Families with children from 12 months want a musical learning robot: a friendly figure that talks, names body parts and colours, plays tunes and moves to them on the spot. The child answers by touching its forehead, hands, feet or belly, and by choosing red, blue or yellow. Its face should light up in parts, so that it can look about, wink and smile. It must be easy to pick up and carry in one hand.

The toy lives indoors, on floors and tables, and is wiped with a damp cloth. Children will hold, force and tug whatever moves. An adult changes the cells.

The buyer is a toy maker with its own plastics moulding shop and assembly benches. A mould there can carry two side slides at most, and assembly is by hand with screwdrivers.

| Need | Target or limit |
|---|---|
| Yearly volume | 60,000 |
| Height, width, depth, with all movement | at most 305, 250, 125 mm |
| Mass with cells | at most 700 g |
| Supply | 4.5 V from household cells, reached only with a tool |
| Movement to music | at least 25 mm each way at the furthest point, 40 to 60 cycles a minute |
| Pull where it is carried | 90 N |
| Forcing the moving joint by hand | 2 N·m, no damage |
| Room for the carrying hand | at least 20 mm high at the middle |
| Places that sense touch | forehead, two hands, two feet, belly |
| Separately lit areas of the face | at least 10 |
| Squeeze by powered movement | at most 15 N |
| Gaps that close under power | admit no 5 mm rod, or stay above 12 mm |
| Stability | stands on a 10° slope, facing any way |
| Small parts (EN 71-1) | nothing that comes off fits the 31.7 mm cylinder |

The designer's answer:

**What should dance**

The movement has to be seen from across a room, yet stay on the spot. Wheels could carry the toy off a table. Waving arms are short: a hand ends about 45 mm from its shoulder, so 25 mm of travel needs 33° each way, on two joints, with the hands' touch leads flexing inside. A rocking head does better. With the pivot 110 mm above the floor and the top at 275 mm, the lever is 165 mm and 9° would do. I take 10° each way, which gives 29 mm. The arms stay fixed.

The head will weigh about 280 g, with its centre some 60 mm above the pivot. At 10° its weight asks 0.28 × 9.81 × 0.06 × sin 10° = 0.03 N·m, and reversing it adds about 0.01. On a 10° slope the sum is nearer 0.07 N·m. The child's 2 N·m is far more, so the drive must let go long before that.

**A drive that can be held**

A crank with 4 mm throw, 23 mm below the pivot, rocks the head by asin(4/23) = 10° while the motor turns one way. A reversing motor would need end sensors. A small 130-size motor gives 0.5 mN·m at 7,500 rpm. A worm on a 24-tooth wheel and two spur stages of 14 and 35 teeth make 150:1, so the crank turns at 50 rpm. Spur stages of 2.5:1 alone would take six. The single-start worm also holds the head when the power is off.

Allowing 23% efficiency, the crank gets 0.0005 × 150 × 0.23 = 0.017 N·m. Running on the level needs at most 0.04 × 4/19 = 0.008 N·m, as the crank pin comes within 19 mm of the pivot.

For overload I first consider a slipping clutch in the gears. It fails at the end of the swing: there the head pushes the crank pin straight at its axle, nothing turns, and 2 N·m puts 2/0.0227 = 88 N on the pin. So the give goes between crank and head. The pin runs between the prongs of a spring-steel fork, 0.6 mm thick, whose prongs grip a lug on the neck lever. I estimate that a prong lifts off at 0.09 N·m, and that the fork never passes more than 0.2 N·m. That asks 0.2 × 4/19 = 0.042 N·m of the crank, against 0.068 at the motor's 2 mN·m peak, so the motor runs on while the head is held. At the fork's 3.4 mm waist the bending stress is 200 N·mm / (3.4 × 0.6²/6) = 980 MPa. That is high, and calls for hard strip, stress relieved.

The gears alternate acetal and nylon, greased, on steel pins. At the crank's 0.068 N·m the last wheel's teeth carry 0.068/0.0105 = 6.5 N.

**The neck**

A flat joint 29 mm from the centre would open by 5 mm at 10°. I make the neck a ball of 19.5 mm radius centred on the pivot, with a skirt in the head 0.6 mm away at every angle. A 25 × 21.5 mm slot in the ball's top passes the lever's stem and nine leads, close to the pivot so that they hardly move.

The 90 N carrying pull goes from the handle through the head shells and the lever to a 4 mm steel pin, then through the gearbox journals into seats in the torso. The gears feel only what the fork passes. Between journal middles 26 mm apart, the pin sees 90 × 26/4 / 6.28 = 93 MPa. The lever is glass-filled nylon, as it joins that pin to four screws in the head. If the head is forced to 13°, its underside lands on the torso's shoulder, and, as the slanting contact pushes past the pivot at about 22 mm, 2 N·m becomes 2/0.022 = 91 N between shells and pin.

**A face in thirteen pieces**

A dot matrix at 5 mm pitch over two 42 × 60 mm eyes needs some 170 LEDs. Thirteen LEDs, one to a shape, give the looks I want: four arcs and two highlights in each eye, and a smile. Each shines up its own chamber in a moulded baffle, through an opal film and a black mask, behind a 2 mm smoked polycarbonate plate that hides it all when dark.

The 36 mm loudspeaker won't fit facing forward in the torso, where dial and gearbox fill the middle. It sits behind one ear, on a closed duct to the grille. The other ear has matching blind dimples.

**Touch, colours and cells**

Six push buttons would mean six openings for crumbs and drool. Copper foils inside the walls sense touch instead, each behind a raised ring or, on the belly, the dial's centre disc. The colours get real keys with 1.5 mm travel over a silicone keypad, each lit from behind.

Three cells give 4.5 V. AAA would save room, but a stalled motor and loud sound together draw 0.75 + 0.33 = 1.1 A, which AA cells carry with less sag. They lie low in the sole. At each plus end the bay's wall passes only a cell's nub, so a reversed cell closes no circuit. The door has two tabs and a captive M3 screw into a brass insert. A resettable fuse and the slide switch sit in the plus lead.

**Making and closing it**

At 60,000 a year the shells, gears and frames are injection moulded. Shells are ABS, 2.2 mm thick, drafted 1°. Head and torso part front to back, so bosses and lips draw with the mould, and the screws hide in wells at the rear. Only the torso's waist bosses lie across the draw, and they take the two slides allowed in each half. Each arm is one hollow moulding, caught by its root flange between the torso halves. The handle is two identical halves welded together, its roots trapped between the head shells. Contacts and fork are stamped, and the films are die cut.

The dial goes into the torso front first, then the arms, then the gearbox with lever and main board already on it. The leads are plugged and the torso closes. The feet screw on from below, and the sole is plugged in while it hangs on its slack leads. The face, built up in the head front, screws to the lever. The handle is laid in and the head rear closes it. Most leads have plugs, and the socket widths on each board differ, except for the two hands, which may be swapped. Screwdrivers alone won't do: the handle's ultrasonic weld, the hot-pressed insert, the pressed-on worm and the soldered leads need their own equipment, which the buyer must be asked about.

**Check against the brief**

- Volume: the processes suit it; the tools' output is not costed.
- Size: met. It is 275 mm high and 110 deep, and the ears sweep 226 mm with the head forced to 13° each way.
- Mass: about 600 g by estimate; to be weighed.
- Supply: met, with three AA cells behind a screwed door.
- Movement: the travel is met by calculation, 29 mm each way. The pace isn't shown: 50 cycles a minute belong to 0.5 mN·m, but level running asks at most 0.23, which gives about 59, and fresh cells may pass 60. The pace must be worked out from fresh cells to worn, and the motor pulsed to hold it.
- 90 N pull: the pin is at 93 MPa; the handle's weld and the screws are to be tested.
- 2 N·m forcing: to be tested. The fork is the piece to watch: up to 980 MPa returns at each turn while the head is held, so its fatigue life must be worked out for the chosen strip, and the bow redrawn if that falls short.
- Hand room: met, 24 mm at the middle.
- Touch: all six places are there; sensitivity to be tested.
- Lit areas: met, 13.
- Squeeze: 0.2 N·m from the fork and 0.03 from the head's weight, at 20 mm from the pivot, make 12 N; to be tested.
- Closing gaps: missed. The neck itself admits no finger, but the wedges between head, shoulders and arms close through finger width. The fork keeps the squeeze low, but a child's finger can still be caught. Before release, pivot and head must rise together on a longer neck until these gaps stay above 12 mm at full swing, with the crank altered to keep the 10° and the 13° stop moved from the shoulders to where no finger reaches; the slope sum and the stop's load must be redone, and a safety ruling is needed before tooling. The model still has the present neck and crank, and the stop on the shoulders.
- Slope: with the centre of gravity near 105 mm, 10° shifts it 19 mm and the tilted head about 5 more, inside pads at 32 mm. Met by calculation, to be tested.
- Small parts: the door screw is captive and the foot pads are clamped by flanges wider than their holes; to be confirmed by drop and pull tests.

There are no seals. A damp cloth has still to be tried on the ear's 1.3 mm holes and round the keys, and liquid poured into the open ear reaches the loudspeaker.

design.py (build123d, millimetres) builds the pieces and their assembly, and ends with product, the parts list, where each made piece names the folder of its shop programs. Its other words: bodies: what moves as one, the first standing still; joins: how the copies of a body hold; joints: a tree, each at 0 in the pose drawn; holds_by: the pair that keeps a setting, or hand, or load; flexible: thin and springy; stops: copies that meet at the end of a range; loops: pins that close a linkage; couples: gears, screws, belts and cables; cables: drawn only; order: each copy with the way it comes from, and how far; show: about six seconds of the product at work; along: threaded on before the wire is fixed; bends: pressed aside as the other moves; yearly: how many are made in a year; spec: the ratings, loads, sizes and flows of such a product; turn: leaves its place by turning; drives: what moves each axis. Part 1 of 3:

FILE: design.py
import math
from functools import cache

from build123d import *

# Shells, lever and gearbox keep the robot's axes, with the head upright: pairs are (x, z) in the
# halves that part at y = 0, and (x, y) in the base.

# ---- Mouldings and screws
WALL, INNER_WALL, RIB = 2.2, 1.7, 1.3
DRAFT, RIB_DRAFT = 1, 0.6
PLAY, LEAD_IN = 0.15, 0.4
LIP_H, LIP_OUT, LIP_IN = 2, 1.15, 2.1  # the lip lies between these depths under the skin
SHELL_SCREW, SHELL_PILOT, SHELL_CLEAR, SHELL_BOSS = 2.6, 2.15, 2.9, 5.4
BOARD_SCREW, BOARD_PILOT, BOARD_CLEAR, BOARD_BOSS = 2, 1.65, 2.2, 4.4
SHORT_SCREW_L, FACE_SCREW_L, LONG_SCREW_L, BOARD_SCREW_L = 8, 10, 12, 6
WELL_D, WELL_WALL, WELL_FLOOR = 5.5, 1.4, 2  # wells that hide the screw heads
LUG_T, LUG_R = 2, 3.4
BOARD_T = 1.2

# ---- Touch points
TOUCH_D, TOUCH_LINE, TOUCH_H = 19, 1, 0.4
FOREHEAD_TOUCH = (0, 0.56)  # round the head and along the brow
FOOT_TOUCH, FOOT_TOUCH_H = (0.156, 0.38), 0.25  # round the base and up the instep; low enough to strip from the mould
HAND_TOUCH_AT, HAND_TOUCH_TURN = 25, -40
FOIL_T, FOIL_R, FOIL_L, FOIL_ARC = 0.1, 13, 16, 14
FOOT_FOIL_D, BELLY_FOIL_D, FOIL_LAND = 18, 10, 1.3

# ---- Head
PIVOT_Z, LEAN, TILT = 110, -7, 10.1
HEAD_W, HEAD_H, HEAD_Z, HEAD_FULLNESS, HEAD_TAPER = 160, 131, 171.5, 2.6, 0.07
BROW = ((0, 0), (0.02, 0.55), (0.06, 0.76), (1, 1))  # from the parting to the face: share inward, share forward
SKULL = ((0, 0), (0.012, 0.42), (0.45, 1), (1, 1))  # from the parting to the crown
CROWN = (0, 58, 164)
FACE_W, FACE_H, FACE_Z, FACE_FULLNESS = 130, 106, 169.5, 3.25
FACE_R, FACE_Y, FACE_APEX_Z, FACE_T, FACE_EDGE = 172, -40, 158, 2, 0.8
EAR_X, EAR_Z, EAR_R, EAR_FRONT = 74, 181, 25, 13.5
EAR_BACK = 9
GRILLE_R, GRILLE_SINK, GRILLE_HOLE, GRILLE_PITCH, DIMPLE = 18.3, 1, 1.3, (2.35, 2.7), 0.7
NECK_GAP, NECK_DISH, NECK_DISH_H, SKIRT_H = 0.6, (28.8, 21), 5, 1.3  # the skirt hugs the neck ball; half axes of its dished mouth
HEAD_SCREWS = ((21, 227), (71, 149), (45, 118))
YOKE_SCREW, YOKE_SOCKET, YOKE_LUG_R, LEVER_SCREW = (34, 115.3), 1.5, 4, (9, 141)
FACE_SCREWS, FACE_SEAT, FACE_STACK = ((61, 208.5), (63, 133)), -11, 4.8

# ---- Handle: outer edge, inner edge and half depth, from the root to the top
HANDLE_ROWS = ((57.6, 222, 33.2, 234, 12), (56.2, 226.5, 37.2, 235, 10.2), (54.2, 233.5, 38.2, 238.2, 9), (49.6, 245, 35.8, 243.8, 8.5),
               (40.5, 257.7, 29.8, 250.3, 8.3), (29, 266.9, 21.5, 255.9, 8.2), (15, 273, 11, 259.9, 8.2), (0, 275, 0, 261.2, 8.2))
HANDLE_WALL, HANDLE_LEDGE, HANDLE_NECK = 2, 1.8, 3.3
HANDLE_PEGS, HANDLE_PEG_D, HANDLE_PEG_L = ((13, 266.4), (42.7, 244.4)), 2, 3

# ---- Face display
EYE_X, EYE_Z, EYE_W, EYE_H, EYE_LINE = 32, 179.5, 42, 60, 5
EYE_BRIDGE = 3.2  # the mask's webs are as narrow as its die allows
GLINT_AT, GLINT, SPARK_AT, SPARK_D = (-4.8, 6.5), (14, 20), (6.3, -11.7), 11  # set apart for the same webs
SMILE_Z, SMILE_R, SMILE_ARC, SMILE_LINE = 136.5, 18.5, 96, 3.2
MASK_T, DIFFUSER_T, MASK_R, MASK_SIZE, MASK_CORNER = 0.5, 0.35, 165, (114, 84), 23
MASK_AT, MASK_TILT, MASK_PEGS, MASK_PEG_D = (0, -31.8, 172), 5, (36, -20), 3
BAFFLE_Y, BAFFLE_T, CHAMBER_WALL, LED_WINDOW, LED_FLARE = -15, 1.6, 1.35, 4, 22
FACE_BOARD, FACE_BOARD_Z, FACE_BOARD_CORNER = (110, 78), 168, 14
FACE_BOARD_SCREWS = ((-47, 139), (47, 139), (0, 198), (0, 163))

# ---- Loudspeaker 36 mm behind the open ear
SPEAKER_D, SPEAKER_H, SPEAKER_RIM, SPEAKER_RIM_H, SPEAKER_SHEET = 36, 5.5, 2.4, 0.7, 0.5
SPEAKER_TRAY, SPEAKER_FLOOR, SPEAKER_CUP, SPEAKER_VENT = 3, 29, 16, 3
DUCT_Y, DUCT_R, DUCT_X = -8.6, 17.3, (65.5, 66.9)  # the D-shaped duct behind the grille: its end, its radius and its flat wall
SPEAKER_SEAT_T, SPEAKER_SEAT_FLOOR = 2.2, 1.2
CLAMP_SCREWS, CLAMP_Y = ((68.4, 201.3), (70, 160.2)), -3.85
SPEAKER_PAD = (37, 31, 2)  # soft foam, squeezed by a third

# ---- Torso: height, half width, half depth
TORSO_ROWS = ((10, 58, 31), (18, 59.5, 34), (27, 59.5, 37), (38, 58, 38.6), (51, 55.3, 36.7), (64, 50.4, 32.7), (79, 40, 26.6), (92, 30.6, 21.4), (101, 24, 18.4), (109, 15.5, 15.5))
NECK_R = 19.5
NECK_SLOT, NECK_SLOT_Z = (25, 21.5), 119
TORSO_SCREWS = ((22, 95.5), (47, 51))
WAIST_SCREW, WAIST_Z, WAIST_BOSS_H, WAIST_PAD = (33, 23.5), 40.3, 8, 5.3

# ---- Arms
SHOULDER, HAND, ARM_R, HAND_R = (42.6, -4, 79.4), (62.7, -23, 91), 16, 15.5
ARM_ROLL, SEAM_TILT, SEAM_DRAFT = 58, 13, 8  # the seam leans about a line that is rolled up from the arm's front
COLLAR_RINGS = ((0, 17.5), (6, 20))  # depth behind the seam, radius
COLLAR_SWELL = 5  # at its back the collar swells round the arm's flange
COLLAR_ROOT, COLLAR_ROOT_WAY, COLLAR_ROOT_R = (27, 1, 68), (0.8, -0.2, 0.6), (18, 23)
ARM_BORE, SPIGOT_R, SOCKET_LAND, ARM_FLANGE_R, ARM_FLANGE_T, ARM_FLANGE_ARC = 13, 15.1, 2.4, 16.8, 2.6, (-29, 155)
FLANGE_DRAFT, BARB_START, BARB_DEPTH, POCKET_SPAN = 4, 5, 4, (-9.5, 11.6)  # the flange's rear part: its end, the depth at which its ramp is full, and its pocket

# ---- Dial, about its own axis, which points out of the belly
DIAL_AT, DIAL_TILT = (0, -35.7, 63.2), 11
BEZEL_R, BEZEL_SHOULDER, KEY_R, RING_R, DISC_R, RING_H = 29.6, 5.5, 24.7, 9.5, 7.3, 11.3
KEY_DOME = ((KEY_R - 0.1, 1.5), (22.3, 5.3), (17, 8.3), (RING_R, 10))
SPOKE_T, KEY_TURNS = 1.2, (150, 30, 270)
BEZEL_DEPTH, KEY_SEAT, KEY_FLANGE, KEY_WALL, KEY_TRAVEL = 13, -2.6, 1.2, 1.5, 1.5
DOME_AT, DOME_D, DOME_TOP, KEYPAD_T, DIAL_LED_TURN = 16.5, 9, -8.2, 1, 34
PILL_D, PILL_T, PILL_GAP, KEY_PRELOAD = 3.4, 0.4, 0.7, 0.2  # a key closes its contact after a third of its travel, so it may rock
DIAL_SCREW_R, DIAL_PEG_R, DIAL_BOARD_R = 27.1, 16, 26.5
DIAL_LUG, DIAL_LOW_LUG, DIAL_LUG_Y, DIAL_LUG_T = (33.4, 55.5), (0, 25), -18.3, 2.8
DIAL_PROP_TURNS, BACK_RIB = (55, 72), (12.5, 84, 95)  # props on the gearbox behind the bezel's top, and the torso's ribs behind the gearbox

# ---- Feet: the floor's outline (x, y) and the waist seam above it (x, z), from the notch to the side
FOOT_ROWS = ((0, 35.3, 0, 16.7), (6, 37.8, 5.5, 17.9), (13, 45, 12, 24), (23, 50.3, 20, 31.8), (36, 52.3, 30, 37.4),
             (50, 48.5, 39, 39.7), (63, 38.5, 48, 39.9), (73, 21, 55, 38.6), (76.3, 0, 58, 37.8))
INSTEP = ((0, 0), (0.05, 0.43), (0.44, 0.8), (1, 1))  # from the floor to the seam: share inward, share up
SOLE_Z, SOLE_T = 1, 2
DECK_OPENINGS = ((52, 54), (88, 34))
SOLE_SCREW, SOLE_POST_Z = (62, 13), 14
PAD_AT, PAD_D, PAD_FLANGE, PAD_BEAD, PAD_SQUEEZE = (32, 39), 10, (17, 1.6), 1.5, 0.3
PAD_TUBE = (10.8, 13)  # the foot shell's tubes that clamp the pads

# ---- Battery bay for three IEC LR6 cells
CELL_D, CELL_L, CELL_NUB, CELL_PITCH, CELL_Z = 14.3, 50.3, (5.1, 1.2), 15, 10.2
BAY_L, BAY_W, BAY_ROOF = 58.6, 45.6, 17.7
BAY_END, PLUS_GAP, MINUS_GAP = 2.2, 6.4, 7  # the end walls stand 0.5 before the plus contacts, and pass only a cell's nub
SCOOP_X, SCOOP_R, SCOOP_Z = 13, 7, 13  # room for a fingertip beside the cells
DOOR_T, DOOR_LAP, DOOR_SCREW_X, DOOR_BOSS_D, DOOR_BOSS_Z = 1.8, 2.3, 37.5, 9, 5.2
DOOR_TAB_Y, DOOR_TAB_W, DOOR_TAB_L, DOOR_SWING = 12, 8, 3, 30
DOOR_SCREW, DOOR_SCREW_L, DOOR_HEAD, DOOR_WAIST, INSERT_D, INSERT_L = 3, 10, (5.6, 2.4), 2.2, 4, 4
CONTACT_T, CONTACT_W, CONTACT_H, CONTACT_BARB, CONTACT_SLOT, STUD_D, STUD_H = 0.4, 11.5, 13, 0.3, 1, 3, 1.2
CELL_SPRING_D, CELL_SPRING_WIRE, CELL_SPRING_COILS, CELL_SPRING_FREE = 5.5, 0.5, 4.5, 10  # 3.2 N on the shortest cell, 4.6 N on the longest
TAG_W, TAG_L, TAG_HOLE, TAG_BEND_R = 3.4, 4, 1.6, 0.8

# ---- Power switch in the sole
SWITCH_X, SWITCH_BODY, SWITCH_LEVER, SWITCH_TRAVEL, SWITCH_PITCH = -47, (12.7, 6.9, 8), (4, 3, 4), 4, 4.7
SWITCH_WELL, SWITCH_WELL_Z, KNOB, SLIDER = (11, 18), 4, (5.4, 7), (9, 17.6, 1.2)
POWER_BOARD, POWER_BOARD_Z, POWER_SCREW_Y = (38, 22), 17.6, 15
POWER_LEADS, LEAD_HOLE, SWITCH_HOLE = ((9, 6), (5, 6)), 1, 1.6  # plus and minus from the cells

# ---- Neck drive: worm 24 : 1, two spur stages of 2.5 : 1, crank and sprung fork
CRANK_DROP, THROW, CRANK_PIN_D = 23, 4, 13
FINE, COARSE, WORM_TEETH, PINION_TEETH, WHEEL_TEETH, SHIFT, BACKLASH = 0.5, 0.6, 24, 14, 35, 0.2, 0.12
WORM_D, WORM_L, WORM_BORE = 6, 10, 1.92
PIVOT_D, PIVOT_L, GEAR_PIN_D, GEAR_PIN_L, SHAFT_D, SHAFT_L, RUN = 4, 30, 2, 20, 3, 26, 0.2
OUTPUT_FACE, SECOND_FACE, FIRST_FACE = (-10.6, -3.2, 1.4), (-2.7, 3.2, 6.4), (-2, 2, 6.6)
FORK_T, FORK_W, FORK_L, FORK_CROWN, FORK_PRELOAD = 0.6, 6, 29.5, 0.8, 5  # spring strip; each prong is bent so many degrees further than it sits
FORK_WAIST, FORK_WAIST_Z, FORK_WAIST_R = 3.4, (6.4, 0, -5, -8.5), 5  # the strip is waisted between crown and lug, at these heights above the pivot
FORK_LUG_AT, FORK_LUG_T, FORK_KEEPER = 9.4, 2.6, (8.5, 4)  # on the lever: the lug between the prongs, and the keeper above the bow
FORK_PLAY = 0.1  # on the crank pin and on the lever's ring; small, so that the head can't fall from prong to prong
LEVER_Y, LEVER_T, LEVER_HUB_D, STEM_W = -4.2, 3, 7.6, 9
YOKE_R, YOKE_RIB_Y, LEVER_BOSS_Y = (21.5, 30), 3.5, 4
CLIP_R, CLIP_TURN, CLIP_GAP, CLIP_POST, CLIP_Y = 27.2, 58, 1.6, 2.8, 9.5
MOTOR_D, MOTOR_FLATS, MOTOR_L, MOTOR_CAP, MOTOR_TABS, MOTOR_X = 20.1, 15.1, 25, 5, 3, 8.3
MOTOR_SHAFT, MOTOR_SHAFT_L, MOTOR_BOSS, MOTOR_BOSS_H, MOTOR_TAB_AT = 2, 9, 6.1, 1.6, 6.6
BOX_HALF, BOX_LEFT, BOX_TOWER, BOX_NECK, JOURNAL_D = 12.5, -25, ((17.5, 89.6), (13.2, 99.5), (8.5, 103)), 7.5, 8
BOX_SCREWS, BOX_BOSS_H = ((-20.6, 76), (20.6, 76), (14, 35.7)), 7
MAIN_BOARD, MAIN_BOARD_AT, MAIN_SCREW_X, MAIN_REST = (52, 36), (0, 15.5, 51), 21.5, (12, 6.5)

# ---- JST PH plugs and sockets: ways and place on their board
# On each board the ways differ, but for the two hands, which may change places.
PH_PITCH, PH_W, PH_H, PH_ROW, PH_PLUG_H, PH_GRIP, PH_HOLE, PH_PIN_L = 2, 4.5, 6, 0.55, 8, 0.06, 0.75, 3.4
MAIN_SOCKETS = {"right hand": (2, -20, -13), "left hand": (2, -13, -13), "motor": (3, -14.5, 3), "base": (4, 15.5, -13), "dial": (8, 0, -13), "face": (9, 2, 13)}
FACE_SOCKETS = {"head": (9, 0, -14), "speaker": (3, 42, -17), "forehead": (2, -9, 33)}
POWER_SOCKETS = {"power": (4, -4, 6), "feet": (2, -6, -7)}
DIAL_SOCKET = (8, 0, -17)

CRANK_Z = PIVOT_Z - CRANK_DROP
SECOND_Z = CRANK_Z - COARSE * (PINION_TEETH + WHEEL_TEETH) / 2
FIRST_Z = SECOND_Z - FINE * (PINION_TEETH + WHEEL_TEETH) / 2
MOTOR_Z = FIRST_Z - (FINE * WORM_TEETH + WORM_D) / 2
STAGE = WHEEL_TEETH / PINION_TEETH
BOX_RIGHT = MOTOR_X + MOTOR_L + INNER_WALL + 0.3
BOX_FLOOR, BOX_ROOF = (MOTOR_Z + side * (MOTOR_D / 2 + INNER_WALL + 0.8) for side in (-1, 1))
BOX_MOUTH = BOX_TOWER[1][1] - 2
JOURNAL_Y = PIVOT_L / 2 + 1.6
MAIN_PILOT_END = MAIN_BOARD_AT[1] + BOARD_T - BOARD_SCREW_L - 0.6
ARM_L = (Vector(HAND) - Vector(SHOULDER)).length
KEY_STOP = KEY_SEAT - KEY_FLANGE - KEY_TRAVEL
PILL_Z = PILL_GAP + PILL_T - BEZEL_DEPTH
CONTACT_X = BAY_L / 2 - 0.15
CELL_FOOT = CELL_L - (CONTACT_X - CONTACT_T - STUD_H)  # from the middle of the bay to a cell's minus end
CELL_SPRING_L = CONTACT_X - CONTACT_T - CELL_FOOT
SPEAKER_Y = DUCT_Y + SPEAKER_SEAT_T
FORK_GAP = CRANK_PIN_D + FORK_PLAY
YOKE_BACK = LEVER_Y + YOKE_SOCKET + LEVER_T
SPIGOT_L = SOCKET_LAND + PLAY + ARM_FLANGE_T
DOOR_Z = SOLE_Z + DOOR_T
DOOR_HEAD_Z = SOLE_Z + DOOR_HEAD[1] + 0.3
INSERT_Z = DOOR_HEAD_Z + DOOR_SCREW_L
SLIDER_Z = SWITCH_WELL_Z + INNER_WALL + 0.1
DIAL = Pos(DIAL_AT) * Rot(90 - DIAL_TILT, 0, 0)
MASK = Pos(MASK_AT) * Rot(90 - MASK_TILT, 0, 0)
RIGHT, BACK, UP = Vector(1, 0, 0), Vector(0, 1, 0), Vector(0, 0, 1)
FOOTED = (Align.CENTER, Align.CENTER, Align.MIN)
HUNG = (Align.CENTER, Align.CENTER, Align.MAX)


# ================================================================ Features that many pieces share

def tan(degrees):
    return math.tan(math.radians(degrees))


def polar(radius, degrees):
    return radius * math.cos(math.radians(degrees)), radius * math.sin(math.radians(degrees))


def paired(*spots):
    return [(side * x, rest) for x, rest in spots for side in (1, -1)]


def quartered(spot):
    return paired(spot, (spot[0], -spot[1]))


def upright(y):
    """The sketch plane for (x, z) at depth y; it faces the front."""
    return Plane.XZ.offset(-y)


def taper(start, end, d, draft):
    """A round pin that is d across at its start and grows by the draft."""
    way = Vector(end) - Vector(start)
    plane = Plane(start, z_dir=way)
    return Solid.make_cone(d / 2, d / 2 + way.length * tan(draft), way.length, plane) if draft else Solid.make_cylinder(d / 2, way.length, plane)


def pins(spots, y0, y1, d, draft=0):
    return [taper((x, y0, z), (x, y1, z), d, draft) for x, z in spots]


def posts(spots, z0, z1, d, draft=0):
    return [taper((x, y, z0), (x, y, z1), d, draft) for x, y in spots]


def bores(shape, spots, mouth, end, d, draft=RIB_DRAFT):
    """Cored holes that narrow by the draft, with a lead-in at the mouth; shape is pins or posts."""
    lead = mouth + math.copysign(LEAD_IN, end - mouth)
    return [hole + cone for hole, cone in zip(shape(spots, lead, end, d, -draft), shape(spots, lead, mouth, d, 45))]


def drafted(sketch, amount, draft=DRAFT):
    """The sketch extruded, and narrowing by the draft as it goes."""
    way = sketch.faces()[0].normal_at() * amount
    prisms = [Solid.extrude(face, way) for face in sketch.faces()]
    return [prism.draft([f for f in prism.faces() if abs(f.normal_at().dot(way)) < 1e-6], Plane(sketch.faces()[0].center(), z_dir=way), draft) for prism in prisms]


def rib(a, b, root, top, thickness=RIB):
    """A drafted rib between two places (x, z), from depth root to its top."""
    with BuildSketch(upright(root)) as foot:
        with Locations(Location(((a[0] + b[0]) / 2, (a[1] + b[1]) / 2), math.degrees(math.atan2(b[1] - a[1], b[0] - a[0])))):
            Rectangle(math.dist(a, b), thickness + abs(top - root) * tan(RIB_DRAFT))
    return drafted(foot.sketch, root - top, RIB_DRAFT)[0]


# ================================================================ Skins

def bezier(points, s):
    return [sum(math.comb(3, k) * s ** k * (1 - s) ** (3 - k) * p[i] for k, p in enumerate(points)) for i in (0, 1)]


def squircle(u, fullness):
    """A point on a rounded square, u turns from its lowest point."""
    x, z = polar(1, 360 * u - 90)
    r = (abs(x) ** fullness + abs(z) ** fullness) ** (-1 / fullness)
    return r * x, r * z


def faired(rows, t):
    """The row at place t on a smooth curve through all rows."""
    k = min(max(int(t), 0), len(rows) - 2)
    b, c, f = rows[k], rows[k + 1], t - k
    a = rows[k - 1] if k else [2 * p - q for p, q in zip(b, c)]
    d = rows[k + 2] if k + 2 < len(rows) else [2 * q - p for p, q in zip(b, c)]
    return [q + f * (r - p + f * (2 * p - 5 * q + 4 * r - s + f * (3 * (q - r) + s - p))) / 2 for p, q, r, s in zip(a, b, c, d)]


def hoop(points):
    return Wire([Edge.make_spline(points, periodic=True, parameters=list(range(len(points) + 1)))])


def outward(surface, u, s, step=1e-3):
    return (surface(u + step, s) - surface(u - step, s)).cross(surface(u, s + step) - surface(u, s - step)).normalized()


def under(surface, u, s, depth):
    return surface(u, s) - outward(surface, u, s) * depth


def rim(surface, depth, way, count):
    """The flat ring of points where a wall so deep under the surface begins."""
    return [p + way * (surface(0, 0) - p).dot(way) for p in (under(surface, k / count, 0, depth) for k in range(count))]


def lofted(surface, last, steps, depth, way, count, level=None):
    """The solid inside a surface, or inside the wall so deep under it. From its last ring it runs straight on to a level end."""
    rings = [rim(surface, depth, way, count), *([under(surface, k / count, last * i / steps, depth) for k in range(count)] for i in range(1, steps + 1))]
    lid = [p + way * ((level or rings[-1][0].dot(way)) - p.dot(way)) for p in rings[-1]]
    if level is None:
        return Solid.make_loft([hoop(ring) for ring in (*rings[:-1], lid)])
    skins = Shell.make_loft([hoop(ring) for ring in rings]), Shell.make_loft([hoop(rings[-1]), hoop(lid)], ruled=True)
    return Solid(Shell([Face(hoop(rings[0])), *(skin.face() for skin in skins), Face(hoop(lid))]))


def touch_ring(body, plane, height=TOUCH_H):
    """The raised ring that marks a touch point on a body."""
    with BuildPart() as ring:
        with BuildSketch(plane.offset(-5)):
            Circle(TOUCH_D / 2)
            Circle(TOUCH_D / 2 - TOUCH_LINE, mode=Mode.SUBTRACT)
        extrude(amount=7)
        add(Pos(plane.z_dir * height) * body, mode=Mode.INTERSECT)
    return ring.part


def head_edge(u):
    x, z = squircle(u, HEAD_FULLNESS)
    return Vector(HEAD_W / 2 * x * (1 - HEAD_TAPER * z), 0, HEAD_Z + HEAD_H / 2 * z)


def face_edge(u):
    x, z = squircle(u, FACE_FULLNESS)
    x, z = FACE_W / 2 * x, FACE_Z + FACE_H / 2 * z
    return Vector(x, FACE_Y + FACE_R - math.sqrt(FACE_R ** 2 - x ** 2 - (z - FACE_APEX_Z) ** 2), z)


def brow(u, s):
    p, q = head_edge(u), face_edge(u)
    inward, forward = bezier(BROW, s)
    return Vector(p.X + (q.X - p.X) * inward, q.Y * forward, p.Z + (q.Z - p.Z) * inward)


def skull(u, s):
    p, q = head_edge(-u), Vector(CROWN)
    inward, back = bezier(SKULL, s)
    return Vector(p.X + (q.X - p.X) * inward, q.Y * back, p.Z + (q.Z - p.Z) * inward)


def chest(u, s):
    z, a, b = faired(TORSO_ROWS, s)
    x, y = polar(1, 360 * u - 90)
    return Vector(a * x, b * y, z)


@cache
def foot_meridians():
    """Floor and seam points all round the base, the seam lying on the torso; three laps."""
    quarter = []
    for floor_x, floor_y, x, z in FOOT_ROWS:
        _, a, b = min((faired(TORSO_ROWS, k / 100) for k in range(400)), key=lambda row: abs(row[0] - z))
        quarter.append((floor_x, -floor_y, x, -b * math.sqrt(1 - (x / a) ** 2), z) if floor_y else (floor_x, 0, a, 0, z))
    half = quarter + [(a, -b, c, -d, z) for a, b, c, d, z in quarter[-2::-1]]
    return 3 * (half[:-1] + [(-a, b, -c, d, z) for a, b, c, d, z in half[:0:-1]])


def instep(u, s):
    floor_x, floor_y, x, y, z = faired(foot_meridians(), (u + 1) * len(foot_meridians()) / 3)
    inward, up = bezier(INSTEP, s)
    return Vector(floor_x + (x - floor_x) * inward, floor_y + (y - floor_y) * inward, SOLE_Z + (z - SOLE_Z) * up)


def touch_plane(surface, u, s, depth=0):
    """The plane of a touch point, facing out, with its y axis level."""
    normal = outward(surface, u, s)
    return Plane(under(surface, u, s, depth), x_dir=UP - normal * normal.Z, z_dir=normal)


# ================================================================ Head

def ear(side, depth):
    """One half of an ear about its own centre: side -1 is the front."""
    sunk = GRILLE_SINK if side < 0 else 0
    high, radius, flat = (EAR_FRONT if side < 0 else EAR_BACK) - depth * (1 + sunk / 2.8), EAR_R - depth, GRILLE_R + 0.7 - depth / 4
    with BuildPart() as part:
        with BuildSketch():
            with BuildLine():
                Polyline((radius, 0), (0, 0), (0, side * high), (flat, side * high))
                Bezier((flat, side * high), (radius - 1.5, side * high), (radius - 0.2, side * high * 0.6), (radius, 0))
            make_face()
        revolve(axis=Axis.Y)
        if sunk and not depth:
            add(pins([(0, 0)], sunk - high, -high, 2 * GRILLE_R - 0.6, 17), mode=Mode.SUBTRACT)
    return part.part


@cache
def head_skin(side, depth):
    return lofted(brow, 1.125, 12, depth, BACK, 48, FACE_Y - 5) if side < 0 else lofted(skull, 0.95, 12, depth, BACK, 48)


@cache
def head_body(side, depth):
    with BuildPart() as body:
        add(head_skin(side, depth))
        with Locations((EAR_X, 0, EAR_Z), (-EAR_X, 0, EAR_Z)):
            add(ear(side, depth))
    return body.part


def head_outline(depth):
    with BuildSketch(upright(0)) as outline:
        add(Face(hoop([(p.X, p.Z) for p in rim(brow, depth, BACK, 48)])))
        with Locations(*paired((EAR_X, EAR_Z))):
            Circle(EAR_R - depth)
    return outline.sketch


def face_prism(grow, back):
    """The faceplate's outline, grown all round and drafted, from before the face back to a depth."""
    def ring(y):
        edge = [face_edge(k / 48) for k in range(49)]
        ways = [BACK.cross(face_edge(k / 48 + 1e-3) - face_edge(k / 48 - 1e-3)).normalized() for k in range(48)]
        whole = hoop([Vector(p.X, y, p.Z) + way * (grow + (y - face_edge(0.25).Y) * tan(RIB_DRAFT)) for p, way in zip(edge, ways)]).edge()
        return Wire([whole.trim(0, 0.5), whole.trim(0.5, 1)])
    return Solid.make_loft([ring(FACE_Y - 10), ring(back)], ruled=True)


def face_ball(depth):
    return Solid.make_sphere(FACE_R - depth, Plane((0, FACE_Y + FACE_R, FACE_APEX_Z), x_dir=BACK))


def handle_root(side):
    """The plane on which the handle stands, facing out of the head, and the root's half axes."""
    outer_x, outer_z, inner_x, inner_z, half_depth = HANDLE_ROWS[0]
    outer, inner = Vector(side * outer_x, 0, outer_z), Vector(side * inner_x, 0, inner_z)
    return Plane((outer + inner) / 2, x_dir=outer - inner, z_dir=(outer - inner).cross(BACK) * side), (outer - inner).length / 2, half_depth


def root_slab(side, low, high):
    """A slab across the handle's root. Away from the parting its faces are drafted, so that the head's ledge grows thicker."""
    plane, a, b = handle_root(side)
    far = 2.5 * b
    leans = [far * tan(DRAFT) * (-1 if abs(level + HANDLE_NECK) < 0.5 else 1) for level in (low, high)]
    section = [(0, low), (far, low + leans[0]), (far, high + leans[1]), (0, high), (-far, high + leans[1]), (-far, low + leans[0])]
    return plane * Solid.extrude(Face(Wire.make_polygon([(-a - 6, y, level) for y, level in section])), RIGHT * (2 * a + 12))


def root_disc(side, grow, low, high):
    plane, a, b = handle_root(side)
    return (Solid.extrude(Face(plane.offset(low - 1) * Wire.make_ellipse(a + grow, b + grow)), plane.z_dir * (high - low + 2)) & root_slab(side, low, high)).solid()


def handle_pads():
    """Seats inside the head for the handle's flanges."""
    return [root_slab(side, -HANDLE_NECK, 5) for side in (1, -1)]


def neck_funnel(mouth, throat, top):
    """A funnel from an oval under the head up to a circle round the neck ball."""
    return Solid.make_loft([Plane.XY.offset(PIVOT_Z - NECK_DISH_H) * Wire.make_ellipse(*mouth), Plane.XY.offset(top) * Wire.make_circle(throat)], ruled=True)


def neck_skirt(side):
    """The wall that reaches in from the chin to the ball's equator, so that the gap there is the same at any tilt."""
    with BuildSketch(upright(0)) as section:
        with Locations((0, PIVOT_Z)):
            Polygon(*paired((NECK_DISH[0] + 3.6, -NECK_DISH_H)), *paired((NECK_R + NECK_GAP + 2.8, SKIRT_H))[::-1], align=None)
    return drafted(section.sketch, -side * 1.6 * NECK_DISH[1], -DRAFT)[0]


def head_notches(grow=0):
    """The neck opening and the seats of the handle, half of each in either shell. Forced to 13 degrees, the head rests with its dish on the shoulder."""
    throat = NECK_R + NECK_GAP + grow
    neck = neck_funnel([axis + grow for axis in NECK_DISH], throat, PIVOT_Z) + posts([(0, 0)], PIVOT_Z, PIVOT_Z + 4, 2 * throat)[0]
    steps = ((PLAY, 0, 4), (PLAY - HANDLE_LEDGE, -HANDLE_NECK - 1, 1), (2 * PLAY, -HANDLE_NECK - LUG_T - 1, -HANDLE_NECK))  # root, neck, flange
    return [neck, *(Solid.fuse(*(root_disc(side, wide + grow, low - grow, high + grow) for wide, low, high in steps)) for side in (1, -1))]


def grille_holes():
    """Places of the holes in the right ear."""
    across, up = GRILLE_PITCH
    spots = [(EAR_X + (i + 0.35) * across, EAR_Z + (k + 0.5) * up) for i in range(8) for k in range(-6, 6)]
    side_of_head = [brow(0.2 + k / 200, 0.33) for k in range(30)]
    return [(x, z) for x, z in spots if math.dist((x, z), (EAR_X, EAR_Z)) < DUCT_R - 0.8 and x > min(side_of_head, key=lambda p: abs(p.Z - z)).X + 0.9]


def forehead_foil_plane():
    return touch_plane(brow, FOREHEAD_TOUCH[0] + 0.5, FOREHEAD_TOUCH[1], WALL + 0.35)


def wall_depth(spot, side, body):
    """The depth at which a line along y meets the far side of a body."""
    return side * max(side * p.Y for p, _ in body.find_intersection_points(Axis((spot[0], 0, spot[1]), BACK)))


def screw_bosses(room, spots, top, boss, pilot):
    """Bosses that rise from the front wall of a room to a depth, and their pilot holes."""
    return pins(spots, top, FACE_Y, boss, RIB_DRAFT), [bores(pins, [spot], top, wall_depth(spot, -1, room) + 0.8, pilot)[0] for spot in spots]


def screw_wells(spots, bottom):
    """Tubes from the rear wall down to a depth, and the wells and holes in them."""
    far = CROWN[1] + 5
    return pins(spots, bottom, far, WELL_D + 2 * WELL_WALL, DRAFT), [well + hole for well, hole in zip(pins(spots, bottom + WELL_FLOOR, far, WELL_D, DRAFT), bores(pins, spots, bottom, far - 1, SHELL_CLEAR, 0))]


def make_head_front():
    inside = head_body(-1, WALL)
    bosses, pilots = zip(screw_bosses(inside, paired(*HEAD_SCREWS), 0, SHELL_BOSS, SHELL_PILOT),
                         screw_bosses(inside, paired(YOKE_SCREW), LEVER_Y + YOKE_SOCKET, SHELL_BOSS, SHELL_PILOT),
                         screw_bosses(inside, paired(*FACE_SCREWS), FACE_SEAT, SHELL_BOSS, SHELL_PILOT),
                         screw_bosses(inside, CLAMP_SCREWS, CLAMP_Y, BOARD_BOSS, BOARD_PILOT))
    with BuildPart() as duct:  # it is closed all round from the grille to the loudspeaker's seat
        add(pins([(EAR_X, EAR_Z)], SPEAKER_Y + 1.1, FACE_Y, SPEAKER_D + 2 * RIB + 0.3, RIB_DRAFT))
        with BuildPart(mode=Mode.SUBTRACT):
            add(pins([(EAR_X, EAR_Z)], DUCT_Y, FACE_Y, 2 * DUCT_R, -RIB_DRAFT))
            split(bisect_by=Plane((DUCT_X[1], DUCT_Y, 0), z_dir=(1, tan(RIB_DRAFT), 0)))
        add(pins([(EAR_X, EAR_Z)], DUCT_Y, 0, SPEAKER_D + 0.3, RIB_DRAFT), mode=Mode.SUBTRACT)
        split(bisect_by=Plane((DUCT_X[0], DUCT_Y, 0), z_dir=(1, -tan(RIB_DRAFT), 0)))
    with BuildPart() as land:  # the forehead foil's land
        add(forehead_foil_plane() * curved_strip(FOIL_R + 3, 3, FOIL_ARC + 4, FOIL_L + 2).moved(Pos(0, 0, 3)))
    with BuildPart() as room:
        add(inside)
        add([*sum(bosses, []), *handle_pads(), neck_skirt(-1), duct.part, land.part], mode=Mode.SUBTRACT)
    with BuildPart() as shell:
        add(head_body(-1, 0))
        add(touch_ring(head_skin(-1, 0), touch_plane(brow, FOREHEAD_TOUCH[0] + 0.5, FOREHEAD_TOUCH[1])))
        add(room.part, mode=Mode.SUBTRACT)
        extrude(head_outline(LIP_OUT) - head_outline(LIP_IN), LIP_H, dir=BACK)
        add([face_prism(PLAY, FACE_SEAT), *head_notches(), *sum(pilots, [])], mode=Mode.SUBTRACT)
        add(pins(grille_holes(), -EAR_FRONT, DUCT_Y - 0.9, GRILLE_HOLE), mode=Mode.SUBTRACT)
        add(pins([(-x, z) for x, z in grille_holes()], -EAR_FRONT, GRILLE_SINK + DIMPLE - EAR_FRONT, GRILLE_HOLE), mode=Mode.SUBTRACT)  # the left ear is blind
    return shell.part


HEAD_WELLS = ((paired(*HEAD_SCREWS), 0), (paired(LEVER_SCREW), LEVER_BOSS_Y))


def make_head_rear():
    tubes, wells = zip(*(screw_wells(spots, bottom) for spots, bottom in HEAD_WELLS))
    far = CROWN[1] + 2
    with BuildPart() as room:
        add(head_body(1, WALL))
        add([*sum(tubes, []), *handle_pads(), neck_skirt(1)], mode=Mode.SUBTRACT)
        for x, z in paired(LEVER_SCREW):  # ribs tie the lever's tubes to each other and to the back wall
            add(rib((x, z), (x * 2.2, z + 24), far, 22), mode=Mode.SUBTRACT)
        add(rib(*paired(LEVER_SCREW), far, BOX_HALF), mode=Mode.SUBTRACT)
    with BuildPart() as plinths:  # the handle stands on these where the crown falls away
        add([root_disc(side, PLAY / 2, -HANDLE_NECK, 0) for side in (1, -1)])
        split(bisect_by=upright(4), keep=Keep.BOTTOM)
    with BuildPart() as shell:
        add([head_body(1, 0), plinths.part])
        add(room.part, mode=Mode.SUBTRACT)
        extrude(head_outline(LIP_OUT - PLAY) - head_outline(WALL + 0.3), LIP_H + PLAY, dir=BACK, mode=Mode.SUBTRACT)
        add([*head_notches(), *sum(wells, [])], mode=Mode.SUBTRACT)
    return shell.part


def handle_bar(depth):
    """The front half of the handle's bar, or the hollow so deep inside it."""
    rows = [*HANDLE_ROWS, *((-a, b, -c, d, e) for a, b, c, d, e in HANDLE_ROWS[-2::-1])]
    sections = []
    for k in range(2 * len(rows) - 1):
        outer_x, outer_z, inner_x, inner_z, half_depth = faired(rows, k / 2)
        outer, inner = Vector(outer_x, depth / 4, outer_z), Vector(inner_x, depth / 4, inner_z)
        across = (outer - inner).normalized()
        root = max(1 - min(k, 2 * len(rows) - 2 - k) / 4, 0) ** 2
        flare, end = 1.1 * depth * root, math.copysign(root, outer_x)  # the hollow doesn't follow the flare
        outer, inner = outer - across * (depth + flare), inner + across * (depth + 1.8 * flare)
        middle, deep = (outer + inner) / 2 - across.cross(BACK) * end * depth, half_depth - 0.75 * depth - flare
        arch = [middle + (outer - inner) / 2 * x - BACK * deep * y for x, y in (polar(1, 22.5 * i) for i in range(9))]
        ways = [(-across * tan(2 * DRAFT) + BACK * side) * deep * math.pi / 8 for side in (-1, 1)]
        sections.append(Wire([Edge.make_spline(arch, ways, parameters=list(range(9)), scale=False), Edge.make_line(arch[-1], arch[0])]))
    return Solid.make_loft(sections)


def make_handle_half():
    """Two of these, face to face, are welded to one handle: pegs on the right, sockets on the left."""
    sockets = [(-x, z) for x, z in HANDLE_PEGS]
    with BuildPart() as roots:  # necks and flanges
        add([root_disc(side, -HANDLE_LEDGE, -HANDLE_NECK - 1, 0.5) for side in (1, -1)])
        add([root_disc(side, 0, -HANDLE_NECK - LUG_T, -HANDLE_NECK - 0.05) for side in (1, -1)])
        split(bisect_by=Plane.XZ)
    with BuildPart() as room:
        add(handle_bar(HANDLE_WALL))
        add(pins(sockets, 1, -12, HANDLE_PEG_D + 2 * RIB, DRAFT) + pins(HANDLE_PEGS, 1, -12, HANDLE_PEG_D + RIB, DRAFT), mode=Mode.SUBTRACT)
    with BuildPart() as half:
        add(handle_bar(0))
        add([root_slab(side, -1, 0.05) for side in (1, -1)], mode=Mode.SUBTRACT)
        add(roots.part)
        add(room.part, mode=Mode.SUBTRACT)
        add([root_disc(side, -HANDLE_LEDGE - HANDLE_WALL, -HANDLE_NECK - LUG_T - 1, -1.2) for side in (1, -1)], mode=Mode.SUBTRACT)
        add(pins(HANDLE_PEGS, 0, HANDLE_PEG_L, HANDLE_PEG_D, -2))
        add(bores(pins, sockets, 0, -HANDLE_PEG_L - 1.5, HANDLE_PEG_D + 0.1), mode=Mode.SUBTRACT)
    return half.part


def neck_relief(grow=0):
    return pins([(0, PIVOT_Z)], -NECK_R - 1 - grow, 0, 2 * (NECK_R - 2 + grow), 12)


def face_lugs(y, thickness, inner):
    """Four lugs that reach from inside the faceplate's outline out to its screws."""
    with BuildPart() as lugs:
        with BuildSketch(upright(y)):
            for x, z in paired(*FACE_SCREWS):
                with Locations(Location((x, z), math.degrees(math.atan2(z - FACE_Z, x)))):
                    with Locations((-6, 0)):
                        SlotCenterToCenter(12, 2 * LUG_R)
        extrude(amount=-thickness)
        add([face_prism(inner, 0), *pins(paired(*FACE_SCREWS), y, y + thickness, SHELL_CLEAR)], mode=Mode.SUBTRACT)
    return lugs.part


def make_faceplate():
    with BuildPart() as room:
        add(face_prism(-INNER_WALL, 0))
        add(face_ball(FACE_T), mode=Mode.INTERSECT)
    with BuildPart() as plate:
        add(face_prism(0, FACE_SEAT + LUG_T))
        add(face_ball(0), mode=Mode.INTERSECT)
        fillet(plate.faces().filter_by(GeomType.SPHERE)[0].edges(), FACE_EDGE)
        add(face_lugs(FACE_SEAT, LUG_T, -INNER_WALL / 2))
        add([room.part, *neck_relief()], mode=Mode.SUBTRACT)
    return plate.part


def curved_strip(radius, thickness, arc, length):
    """A strip bent about y, with the middle of its outer face at the origin."""
    half = math.degrees(arc / radius) / 2
    with BuildPart() as strip:
        with BuildSketch(upright(-length / 2)):
            with Locations((0, -radius)):
                Circle(radius)
                Circle(radius - thickness, mode=Mode.SUBTRACT)
                Polygon((0, 0), polar(2 * radius, 90 - half), polar(2 * radius, 90 + half), align=None, mode=Mode.INTERSECT)
        extrude(amount=-length)
    return strip.part


def eye_ring(grow):
    with BuildSketch() as ring:
        with Locations(*paired((EYE_X, EYE_Z))):
            SlotOverall(EYE_H + 2 * grow, EYE_W + 2 * grow, rotation=90)
    return ring.sketch


def smile(grow):
    with BuildSketch() as arc:
        with BuildLine(mode=Mode.PRIVATE) as path:
            CenterArc((0, SMILE_Z + SMILE_R), SMILE_R, 270 - SMILE_ARC / 2, SMILE_ARC)
        SlotArc(path.wire(), SMILE_LINE + 2 * grow)
    return arc.sketch


def eye_bridges(width):
    with BuildSketch() as cross:
        with Locations(*paired((EYE_X, EYE_Z))):
            Rectangle(width, EYE_H + 2)
            Rectangle(EYE_W + 2, width)
    return cross.sketch


def in_both_eyes(spot):
    return [(x + spot[0], z + spot[1]) for x, z in paired((EYE_X, EYE_Z))]


def face_lights():
    """The thirteen lit zones: four arcs, a glint and a spark in each eye, and the smile."""
    with BuildSketch() as lights:
        add(eye_ring(0))
        add([eye_ring(-EYE_LINE), eye_bridges(EYE_BRIDGE)], mode=Mode.SUBTRACT)
        with Locations(*in_both_eyes(GLINT_AT)):
            Ellipse(GLINT[0] / 2, GLINT[1] / 2)
        with Locations(*in_both_eyes(SPARK_AT)):
            Circle(SPARK_D / 2)
        add(smile(0))
    return lights.sketch


def face_leds():
    x, z = polar((EYE_W - EYE_LINE) / 2, 35)
    spots = [*quartered((x, z + (EYE_H - EYE_W) / 2)), GLINT_AT, SPARK_AT]
    return [place for spot in spots for place in in_both_eyes(spot)] + [(0, SMILE_Z)]


def film_outline():
    with BuildSketch() as outline:
        RectangleRounded(*MASK_SIZE, MASK_CORNER)
        with Locations(*[(0, y) for y in MASK_PEGS]):
            Circle(MASK_PEG_D / 2 + PLAY, mode=Mode.SUBTRACT)
    return outline.sketch


def mask_outline():
    with BuildSketch() as outline:
        add(film_outline())
        with Locations((0, -MASK_AT[2])):
            add(face_lights(), mode=Mode.SUBTRACT)
    return outline.sketch


def curved_film(outline, radius, thickness):
    with BuildPart() as film:
        add(curved_strip(radius, thickness, MASK_SIZE[0] + 10, MASK_SIZE[1] + 2))
        extrude(outline, 15, both=True, mode=Mode.INTERSECT)
    return film.part


def make_face_mask():
    return curved_film(mask_outline(), MASK_R, MASK_T)


def make_face_diffuser():
    """Opal film under the mask: each chamber's LED lights the whole of its window."""
    return curved_film(film_outline(), MASK_R - MASK_T, DIFFUSER_T)


def mask_peg_spots():
    return [(0, (MASK * Pos(0, y, 0)).position.Z) for y in MASK_PEGS]


def make_baffle():
    """Thirteen light chambers on a plate; their walls end under the diffuser."""
    height, back, leg_out = BAFFLE_Y - FACE_Y, BAFFLE_Y + BAFFLE_T, -INNER_WALL - 0.25
    root = CHAMBER_WALL + 2 * (BAFFLE_Y - MASK_AT[1]) * tan(DRAFT)
    peg_spots = mask_peg_spots()
    with BuildPart() as chambers:
        for outline, grow in ((eye_ring, 0.3), (eye_ring, -EYE_LINE - 0.3 - root), (smile, 0.9)):
            with BuildPart():
                add(drafted(upright(BAFFLE_Y) * outline(grow + root), height))
                add(drafted(upright(BAFFLE_Y - height) * outline(grow + height * tan(DRAFT)), -height), mode=Mode.SUBTRACT)
        for x, z in paired((EYE_X, EYE_Z)):
            for dx, dz, reach in ((1, 0, EYE_W / 2), (-1, 0, EYE_W / 2), (0, 1, EYE_H / 2), (0, -1, EYE_H / 2)):
                add(rib(*((x + dx * r, z + dz * r) for r in (reach - EYE_LINE - 1, reach + 1)), BAFFLE_Y, FACE_Y, CHAMBER_WALL))
            add(rib((x - 14.4, z - 11), (x + 15, z + 3), BAFFLE_Y, FACE_Y, CHAMBER_WALL))  # between glint and spark
        add(pins(peg_spots, BAFFLE_Y, FACE_Y, BOARD_BOSS + 0.4, -RIB_DRAFT))
        add(MASK * Solid.make_cylinder(MASK_R - MASK_T - DIFFUSER_T, 200, Plane((0, -100, -MASK_R), x_dir=-UP, z_dir=BACK)), mode=Mode.INTERSECT)
    with BuildPart() as legs:
        add(face_prism(leg_out, FACE_SEAT + FACE_STACK))
        add(face_prism(leg_out - BAFFLE_T, 0), mode=Mode.SUBTRACT)
        add(Compound(pins(paired(*FACE_SCREWS), BAFFLE_Y, 0, 21, -2)), mode=Mode.INTERSECT)
    with BuildPart() as baffle:
        add(face_prism(leg_out - 0.4, back))
        split(bisect_by=upright(BAFFLE_Y), keep=Keep.BOTTOM)
        add([chambers.part, legs.part, face_lugs(FACE_SEAT + LUG_T, FACE_STACK - LUG_T, leg_out - BAFFLE_T / 2)])
        add([taper((x, BAFFLE_Y - 1, z), (x, (MASK * Pos(0, y, 1.2)).position.Y, z), MASK_PEG_D + 0.1, -RIB_DRAFT) for (x, z), y in zip(peg_spots, MASK_PEGS)])
        add(pins(FACE_BOARD_SCREWS, BAFFLE_Y, BAFFLE_Y - 5, BOARD_BOSS + 0.2, -DRAFT))
        add([*bores(pins, FACE_BOARD_SCREWS, back, BAFFLE_Y - 4, BOARD_PILOT), *pins(peg_spots, back, BAFFLE_Y - 11, 2.6, -DRAFT), *pins(face_leds(), back, BAFFLE_Y, LED_WINDOW, LED_FLARE), *neck_relief()], mode=Mode.SUBTRACT)
    return baffle.part


def make_speaker_seat():
    """A round seat for the loudspeaker on the D-shaped duct. Its floor covers the part of the cone that overhangs the duct, 1 clear of it."""
    bore, key = SPEAKER_D / 2 - SPEAKER_RIM, DUCT_X[1] + 2 * PLAY - EAR_X
    with BuildPart() as seat:
        Cylinder(SPEAKER_D / 2, SPEAKER_SEAT_T, align=FOOTED)
        Cylinder(bore, SPEAKER_SEAT_T - SPEAKER_SEAT_FLOOR, align=FOOTED, mode=Mode.SUBTRACT)
        with BuildSketch():
            Circle(bore)
            with Locations((key + RIB, 0)):
                Rectangle(SPEAKER_D, SPEAKER_D, align=(Align.MIN, Align.CENTER), mode=Mode.INTERSECT)
        extrude(amount=SPEAKER_SEAT_T, mode=Mode.SUBTRACT)
        with Locations((key + RIB / 2, 0, SPEAKER_SEAT_T)):  # a rib against the duct's flat wall clocks it
            Box(RIB, 1.5 * bore, RIB, align=FOOTED)
    return seat.part


def make_speaker_clamp():
    with BuildPart() as clamp:
        with BuildSketch(upright(CLAMP_Y)):
            with Locations((EAR_X, EAR_Z)):
                Circle(SPEAKER_D / 2 + 0.8)
            with Locations(*CLAMP_SCREWS):
                Circle(BOARD_BOSS / 2 + 0.5)
        extrude(amount=-INNER_WALL)
        add([*pins([(EAR_X, EAR_Z)], CLAMP_Y, 0, SPEAKER_PAD[1] + 0.4), *pins(CLAMP_SCREWS, CLAMP_Y, 0, BOARD_CLEAR)], mode=Mode.SUBTRACT)
    return clamp.part


def make_speaker_pad():
    outer, inner, thickness = SPEAKER_PAD
    with BuildPart() as pad:
        Cylinder(outer / 2, thickness, align=HUNG)
        Cylinder(inner / 2, thickness, align=HUNG, mode=Mode.SUBTRACT)
    return pad.part


# ================================================================ Torso and arms

def arm_plane():
    """The right arm's own frame: z runs from the shoulder to the hand."""
    way = (Vector(HAND) - Vector(SHOULDER)).normalized()
    front = (way * way.Y - BACK).normalized()
    x, y = polar(1, ARM_ROLL)
    return Plane(SHOULDER, x_dir=front * x + front.cross(way) * y, z_dir=way)


SEAM = Plane.XY.rotated((SEAM_TILT, 0, 0))  # where arm and collar meet, in the arm's frame


def along_arm(sketch, near, far):
    """A sketch in the seam's plane, drawn along the arm between two depths behind the seam."""
    slant = UP / SEAM.z_dir.Z
    return Solid.extrude((Pos(slant * -near) * (SEAM * sketch.face())), slant * (near - far))


def seam_disc(radius, arc=None):
    """A disc in the seam's plane, or the arc of it, whose ends lie along the pull of the arm's mould."""
    with BuildSketch() as disc:
        Circle(radius)
        if arc:
            far, (first, last) = 2 * radius, (polar(radius, turn)[1] for turn in arc)
            Polygon((0, first), (far, first), (far, far), (-far, far), (-far, last), (0, last), align=None, mode=Mode.INTERSECT)
    return disc.sketch


def arm_way_in():
    """The way that the right arm leaves its notch in the torso front."""
    normal = (arm_plane().location * SEAM.location).z_axis.direction
    return (BACK - normal * normal.Y).normalized()


def mirrored(shapes):
    return [s for shape in shapes for s in (shape, shape.mirror(Plane.YZ))]

def collar(depth):
    """The right shoulder's collar, or the room inside it."""
    seam = arm_plane().location * SEAM.location
    (_, lip), (back, flared) = COLLAR_RINGS
    start = depth / WALL * SOCKET_LAND
    rings = [(Plane(seam).offset(-start), lip, lip), (Plane(seam).offset(-back - start / 2), flared, flared), (Plane(COLLAR_ROOT, z_dir=COLLAR_ROOT_WAY), *COLLAR_ROOT_R)]
    poles, weights = ((1, 0), (1, 2), (-1, 2), (-1, 0)), [1, 1 / 3, 1 / 3, 1]  # half an ellipse
    frames = [(Plane(plane.origin, x_dir=plane.z_dir * plane.z_dir.Y - BACK, z_dir=plane.z_dir), deep - depth, high - depth) for plane, deep, high in rings]
    halves = [[[frame.from_local_coords((x * deep + min(x, 0) * swell, side * y * high)) for x, y in poles] for (frame, deep, high), swell in zip(frames, (0, COLLAR_SWELL, 0))] for side in (1, -1)]
    ends = [Face(Wire([Edge.make_bezier(*half[k], weights=weights) for half in halves])) for k in (0, -1)]
    return Solid(Shell([*ends, *(Face.make_bezier_surface(half, [weights] * len(rings)) for half in halves)]))


@cache
def torso_body(depth):
    with BuildPart() as body:
        add(lofted(chest, len(TORSO_ROWS) - 1, 18, depth, UP, 32))
        add(Solid.make_sphere(NECK_R - depth, Plane((0, 0, PIVOT_Z), x_dir=(1, 1, 0))))
        add(mirrored([collar(depth)]))
    return body.part


def above_waist(drop=0):
    """All that lies above the V-shaped seam between torso and feet."""
    seam = [(x, z - drop * math.hypot(1, (b[3] - a[3]) / (b[2] - a[2]) if x else 0)) for a, (_, _, x, z), b in zip((FOOT_ROWS[0], *FOOT_ROWS), FOOT_ROWS, (*FOOT_ROWS[1:], FOOT_ROWS[-1]))]
    seam = [(-x, z) for x, z in seam[:0:-1]] + seam
    reach = FOOT_ROWS[-1][0] + 5
    with BuildPart() as space:
        with BuildSketch(Plane.XZ):
            with BuildLine():
                Spline(*seam)
                Polyline(seam[-1], (reach, seam[-1][1]), (reach, 2 * PIVOT_Z), (-reach, 2 * PIVOT_Z), (-reach, seam[0][1]), seam[0])
            make_face()
        extrude(amount=reach, both=True)
    return space.part


def torso_outline(depth):
    """The torso at its parting, where the lip runs: at the hips and round the neck."""
    side = [(p.X, p.Z) for p in (under(chest, 0.25, k / 2, depth) for k in range(4, 19))]
    with BuildSketch(upright(0)) as outline:
        with BuildLine():
            Spline(*side)
            Spline(*[(-x, z) for x, z in side])
            for x, z in (side[0], side[-1]):
                Line((x, z), (-x, z))
        make_face()
        with Locations((0, PIVOT_Z)):
            Circle(NECK_R - depth)
    return outline.sketch


def lip_bands(grow):
    with BuildSketch(upright(0)) as bands:
        for low, high in ((WAIST_Z + 2, TORSO_SCREWS[1][1] + 6), (TORSO_SCREWS[0][1] + 6, NECK_SLOT_Z)):
            with Locations((0, (low + high) / 2)):
                Rectangle(HEAD_W, high - low + 2 * grow)
    return bands.sketch


def waist_bosses(side):
    """Shelves on the wall with a boss hanging under each, for the screws that come up from the feet."""
    spots = paired((WAIST_SCREW[0], side * WAIST_SCREW[1]))
    top = WAIST_Z + WAIST_BOSS_H
    with BuildPart() as bosses:
        with BuildSketch(Plane.XY.offset(top)):
            with Locations(*[(x, y + side * 10) for x, y in spots]):
                SlotCenterToCenter(20, SHELL_BOSS + 1.6, rotation=90)
        extrude(amount=2 * INNER_WALL)
        split(bisect_by=Plane((0, side * WAIST_SCREW[1], top + INNER_WALL)).rotated((side * 2 * DRAFT, 0, 0)), keep=Keep.BOTTOM)
        add(posts(spots, WAIST_Z, top, SHELL_BOSS, DRAFT))
        with BuildSketch(Plane.XY.offset(top)):
            with Locations(*[(x, y + side * 10) for x, y in spots]):
                Rectangle(RIB + 0.1, 20)
        extrude(amount=-WAIST_BOSS_H + 0.5, taper=RIB_DRAFT)
    return bosses.part, bores(posts, spots, WAIST_Z, top, SHELL_PILOT)


def neck_slot(grow=0):
    """The opening in the neck ball for the lever's stem and the leads."""
    x, y = NECK_SLOT[0] / 2 + grow, NECK_SLOT[1] / 2 + grow
    with BuildPart() as slot:
        with BuildSketch(Plane.XY.offset(NECK_SLOT_Z - grow)) as outline:
            Polygon((x, 0), (x - 0.5, y), (0.5 - x, y), (-x, 0), (0.5 - x, -y), (x - 0.5, -y), align=None)
            fillet([v for v in outline.sketch_local.vertices() if v.Y], 3.5)
        extrude(amount=NECK_R)
    return slot.part


def torso_half(side, features):
    """Shell, sockets, waist bosses and the journal's seat, with a half's own features standing on its wall."""
    hanging, pilots = waist_bosses(side)
    bore = seam_disc(SPIGOT_R + PLAY)
    with BuildPart() as room:
        add(torso_body(WALL))
        add([hanging, *features, *pins([(0, PIVOT_Z)], side * (BOX_HALF + 0.5), side * NECK_R, JOURNAL_D + 2 * INNER_WALL + 0.2, DRAFT)], mode=Mode.SUBTRACT)
        add(pins([(0, PIVOT_Z)], side * BOX_HALF, side * (JOURNAL_Y + 0.1), JOURNAL_D + PLAY, -RIB_DRAFT))
    with BuildPart() as half:
        add(torso_body(0))
        add(above_waist(), mode=Mode.INTERSECT)
        split(bisect_by=Plane.XZ, keep=Keep.TOP if side < 0 else Keep.BOTTOM)
        add(room.part, mode=Mode.SUBTRACT)
        add([*mirrored([arm_plane() * along_arm(bore, -1, SPIGOT_L + 0.45)]), *pilots], mode=Mode.SUBTRACT)
        add(neck_slot(), mode=Mode.SUBTRACT)
    return half.part


def flange_groove(grow=0):
    return arm_plane() * along_arm(seam_disc(ARM_FLANGE_R + 0.3 + grow), SOCKET_LAND - grow, SPIGOT_L + 2 + grow)


def flange_ramp(grow, draft=0):
    """The flange at the arm's rear side, in the arm's frame. Its holding face runs along y, so that the torso rear is drawn and fitted over it."""
    front = (arm_plane().to_local_coords(Vector(SHOULDER) - BACK) + UP * tan(draft)).normalized()
    full = along_arm(seam_disc(ARM_FLANGE_R + grow), BARB_DEPTH, SPIGOT_L + 2 * grow)
    end = Pos(0, 0, -BARB_DEPTH / SEAM.z_dir.Z) * (SEAM * seam_disc(ARM_FLANGE_R + grow).face())
    return full + Solid.extrude(end, front * (BARB_DEPTH - SOCKET_LAND + 2 * grow) / front.dot(SEAM.z_dir))


def ramp_pocket(grow=0):
    """The torso rear's pocket for that ramp. Beside it the shell stands in the way of the flange's ends, which keys the arm."""
    across = Plane(SHOULDER, x_dir=BACK.cross(arm_plane().z_dir), z_dir=BACK)
    low, high = POCKET_SPAN
    with BuildPart() as pocket:
        with BuildSketch(across):
            with Locations(((low + high) / 2, 0)):
                Rectangle(high - low + 2 * grow, 4 * ARM_R)
        extrude(amount=2 * ARM_R, taper=DRAFT)
        add(arm_plane() * flange_ramp(PLAY + grow, DRAFT), mode=Mode.INTERSECT)
    return pocket.part


def make_torso_front():
    inside = torso_body(WALL)
    bosses, pilots = zip(screw_bosses(inside, paired(TORSO_SCREWS[0]), 0, SHELL_BOSS, SHELL_PILOT),
                         screw_bosses(inside, paired(TORSO_SCREWS[1]), -LUG_T, SHELL_BOSS, SHELL_PILOT),
                         screw_bosses(inside, DIAL_LUGS, DIAL_LUG_Y, SHELL_BOSS, SHELL_PILOT))
    way = (arm_plane().location * SEAM.location).inverse() * Pos(Vector(SHOULDER) + arm_way_in())
    with BuildSketch() as mouth:  # the arm's spigot slides in from the parting
        Rectangle(12, 2 * (SPIGOT_R + PLAY), rotation=math.degrees(math.atan2(way.position.Y, way.position.X)), align=(Align.MIN, Align.CENTER))
    with BuildPart() as front:
        add(torso_half(-1, sum(bosses, [])))
        extrude((torso_outline(LIP_OUT) - torso_outline(LIP_IN)) & lip_bands(0), LIP_H, dir=BACK)
        add(DIAL * Solid.make_cylinder(BEZEL_R + PLAY + 0.15, BEZEL_DEPTH + 10, Plane.XY.offset(-BEZEL_DEPTH - 5)), mode=Mode.SUBTRACT)
        add(mirrored([arm_plane() * along_arm(mouth.sketch, -1, SPIGOT_L + 0.45), flange_groove()]), mode=Mode.SUBTRACT)
        add(sum(pilots, []), mode=Mode.SUBTRACT)
    return front.part


def make_torso_rear():
    tubes, wells = screw_wells(paired(*TORSO_SCREWS), 0)
    x, low, high = BACK_RIB
    ribs = [rib((side * x, low), (side * x, high), 2 * BOX_HALF, BOX_HALF + 0.1) for side in (1, -1)]
    with BuildPart() as rear:
        add(torso_half(1, tubes + ribs))
        add(mirrored([ramp_pocket()]), mode=Mode.SUBTRACT)
        extrude((torso_outline(LIP_OUT - PLAY) - torso_outline(WALL + 0.3)) & lip_bands(PLAY), LIP_H + PLAY, dir=BACK, mode=Mode.SUBTRACT)
        add(wells, mode=Mode.SUBTRACT)
    return rear.part


def capsule(root_r, tip_r, start):
    with BuildPart() as body:
        with BuildSketch(Plane.XZ):
            with BuildLine():
                Polyline((0, ARM_L + tip_r), (0, start), (root_r + (tip_r - root_r) * start / ARM_L, start), (tip_r, ARM_L))
                RadiusArc((tip_r, ARM_L), (0, ARM_L + tip_r), -tip_r)
            make_face()
        revolve(axis=Axis.Z)
    return body.part


def hand_plane(radius, along):
    x, y = polar(1, -HAND_TOUCH_TURN)
    return Plane((radius * x, radius * y, along), x_dir=(-y, x, 0), z_dir=(x, y, 0))


def seam_funnel(depth, side, draft):
    """All that lies before (1) or behind (-1) a depth under the seam; outside the spigot its face is drafted."""
    with BuildPart() as space:
        with BuildSketch(Plane.YZ):
            with Locations((0, -depth)):
                Polygon(*[(r, side * z) for r, z in ((0, 0), (SPIGOT_R - 0.5, 0), (3 * ARM_R, (3 * ARM_R - SPIGOT_R) * tan(draft)), (3 * ARM_R, 2 * ARM_L), (0, 2 * ARM_L))][::side], align=None)
        revolve(axis=Axis.Z)
    return SEAM * space.part


def make_right_arm():
    skin = capsule(ARM_R, HAND_R, -10)
    with BuildPart() as flange:  # it fills the torso front's half of the groove, and its ends key the arm
        add(along_arm(seam_disc(ARM_FLANGE_R, ARM_FLANGE_ARC), 0, SPIGOT_L))
        add(seam_funnel(SOCKET_LAND, -1, FLANGE_DRAFT), mode=Mode.INTERSECT)
    with BuildPart() as barb:  # the torso rear holds the other side of the rim
        add(flange_ramp(0))
        with Locations((0, -BARB_START)):
            Box(2 * ARM_R, 2 * ARM_R, 4 * ARM_R, align=(Align.MAX, Align.MAX, Align.CENTER), mode=Mode.INTERSECT)
    with BuildPart() as arm:
        add(skin)
        add(touch_ring(skin, hand_plane(HAND_R, HAND_TOUCH_AT)))
        add(seam_funnel(0, 1, SEAM_DRAFT), mode=Mode.INTERSECT)
        add([along_arm(seam_disc(SPIGOT_R), -1, SPIGOT_L), flange.part, barb.part])  # the spigot
        add(capsule(ARM_BORE + ARM_L * tan(RIB_DRAFT), ARM_BORE, -12), mode=Mode.SUBTRACT)
    return arm.part


def make_left_arm():
    with BuildPart() as arm:
        add(make_right_arm().mirror(Plane.YZ))
    return arm.part
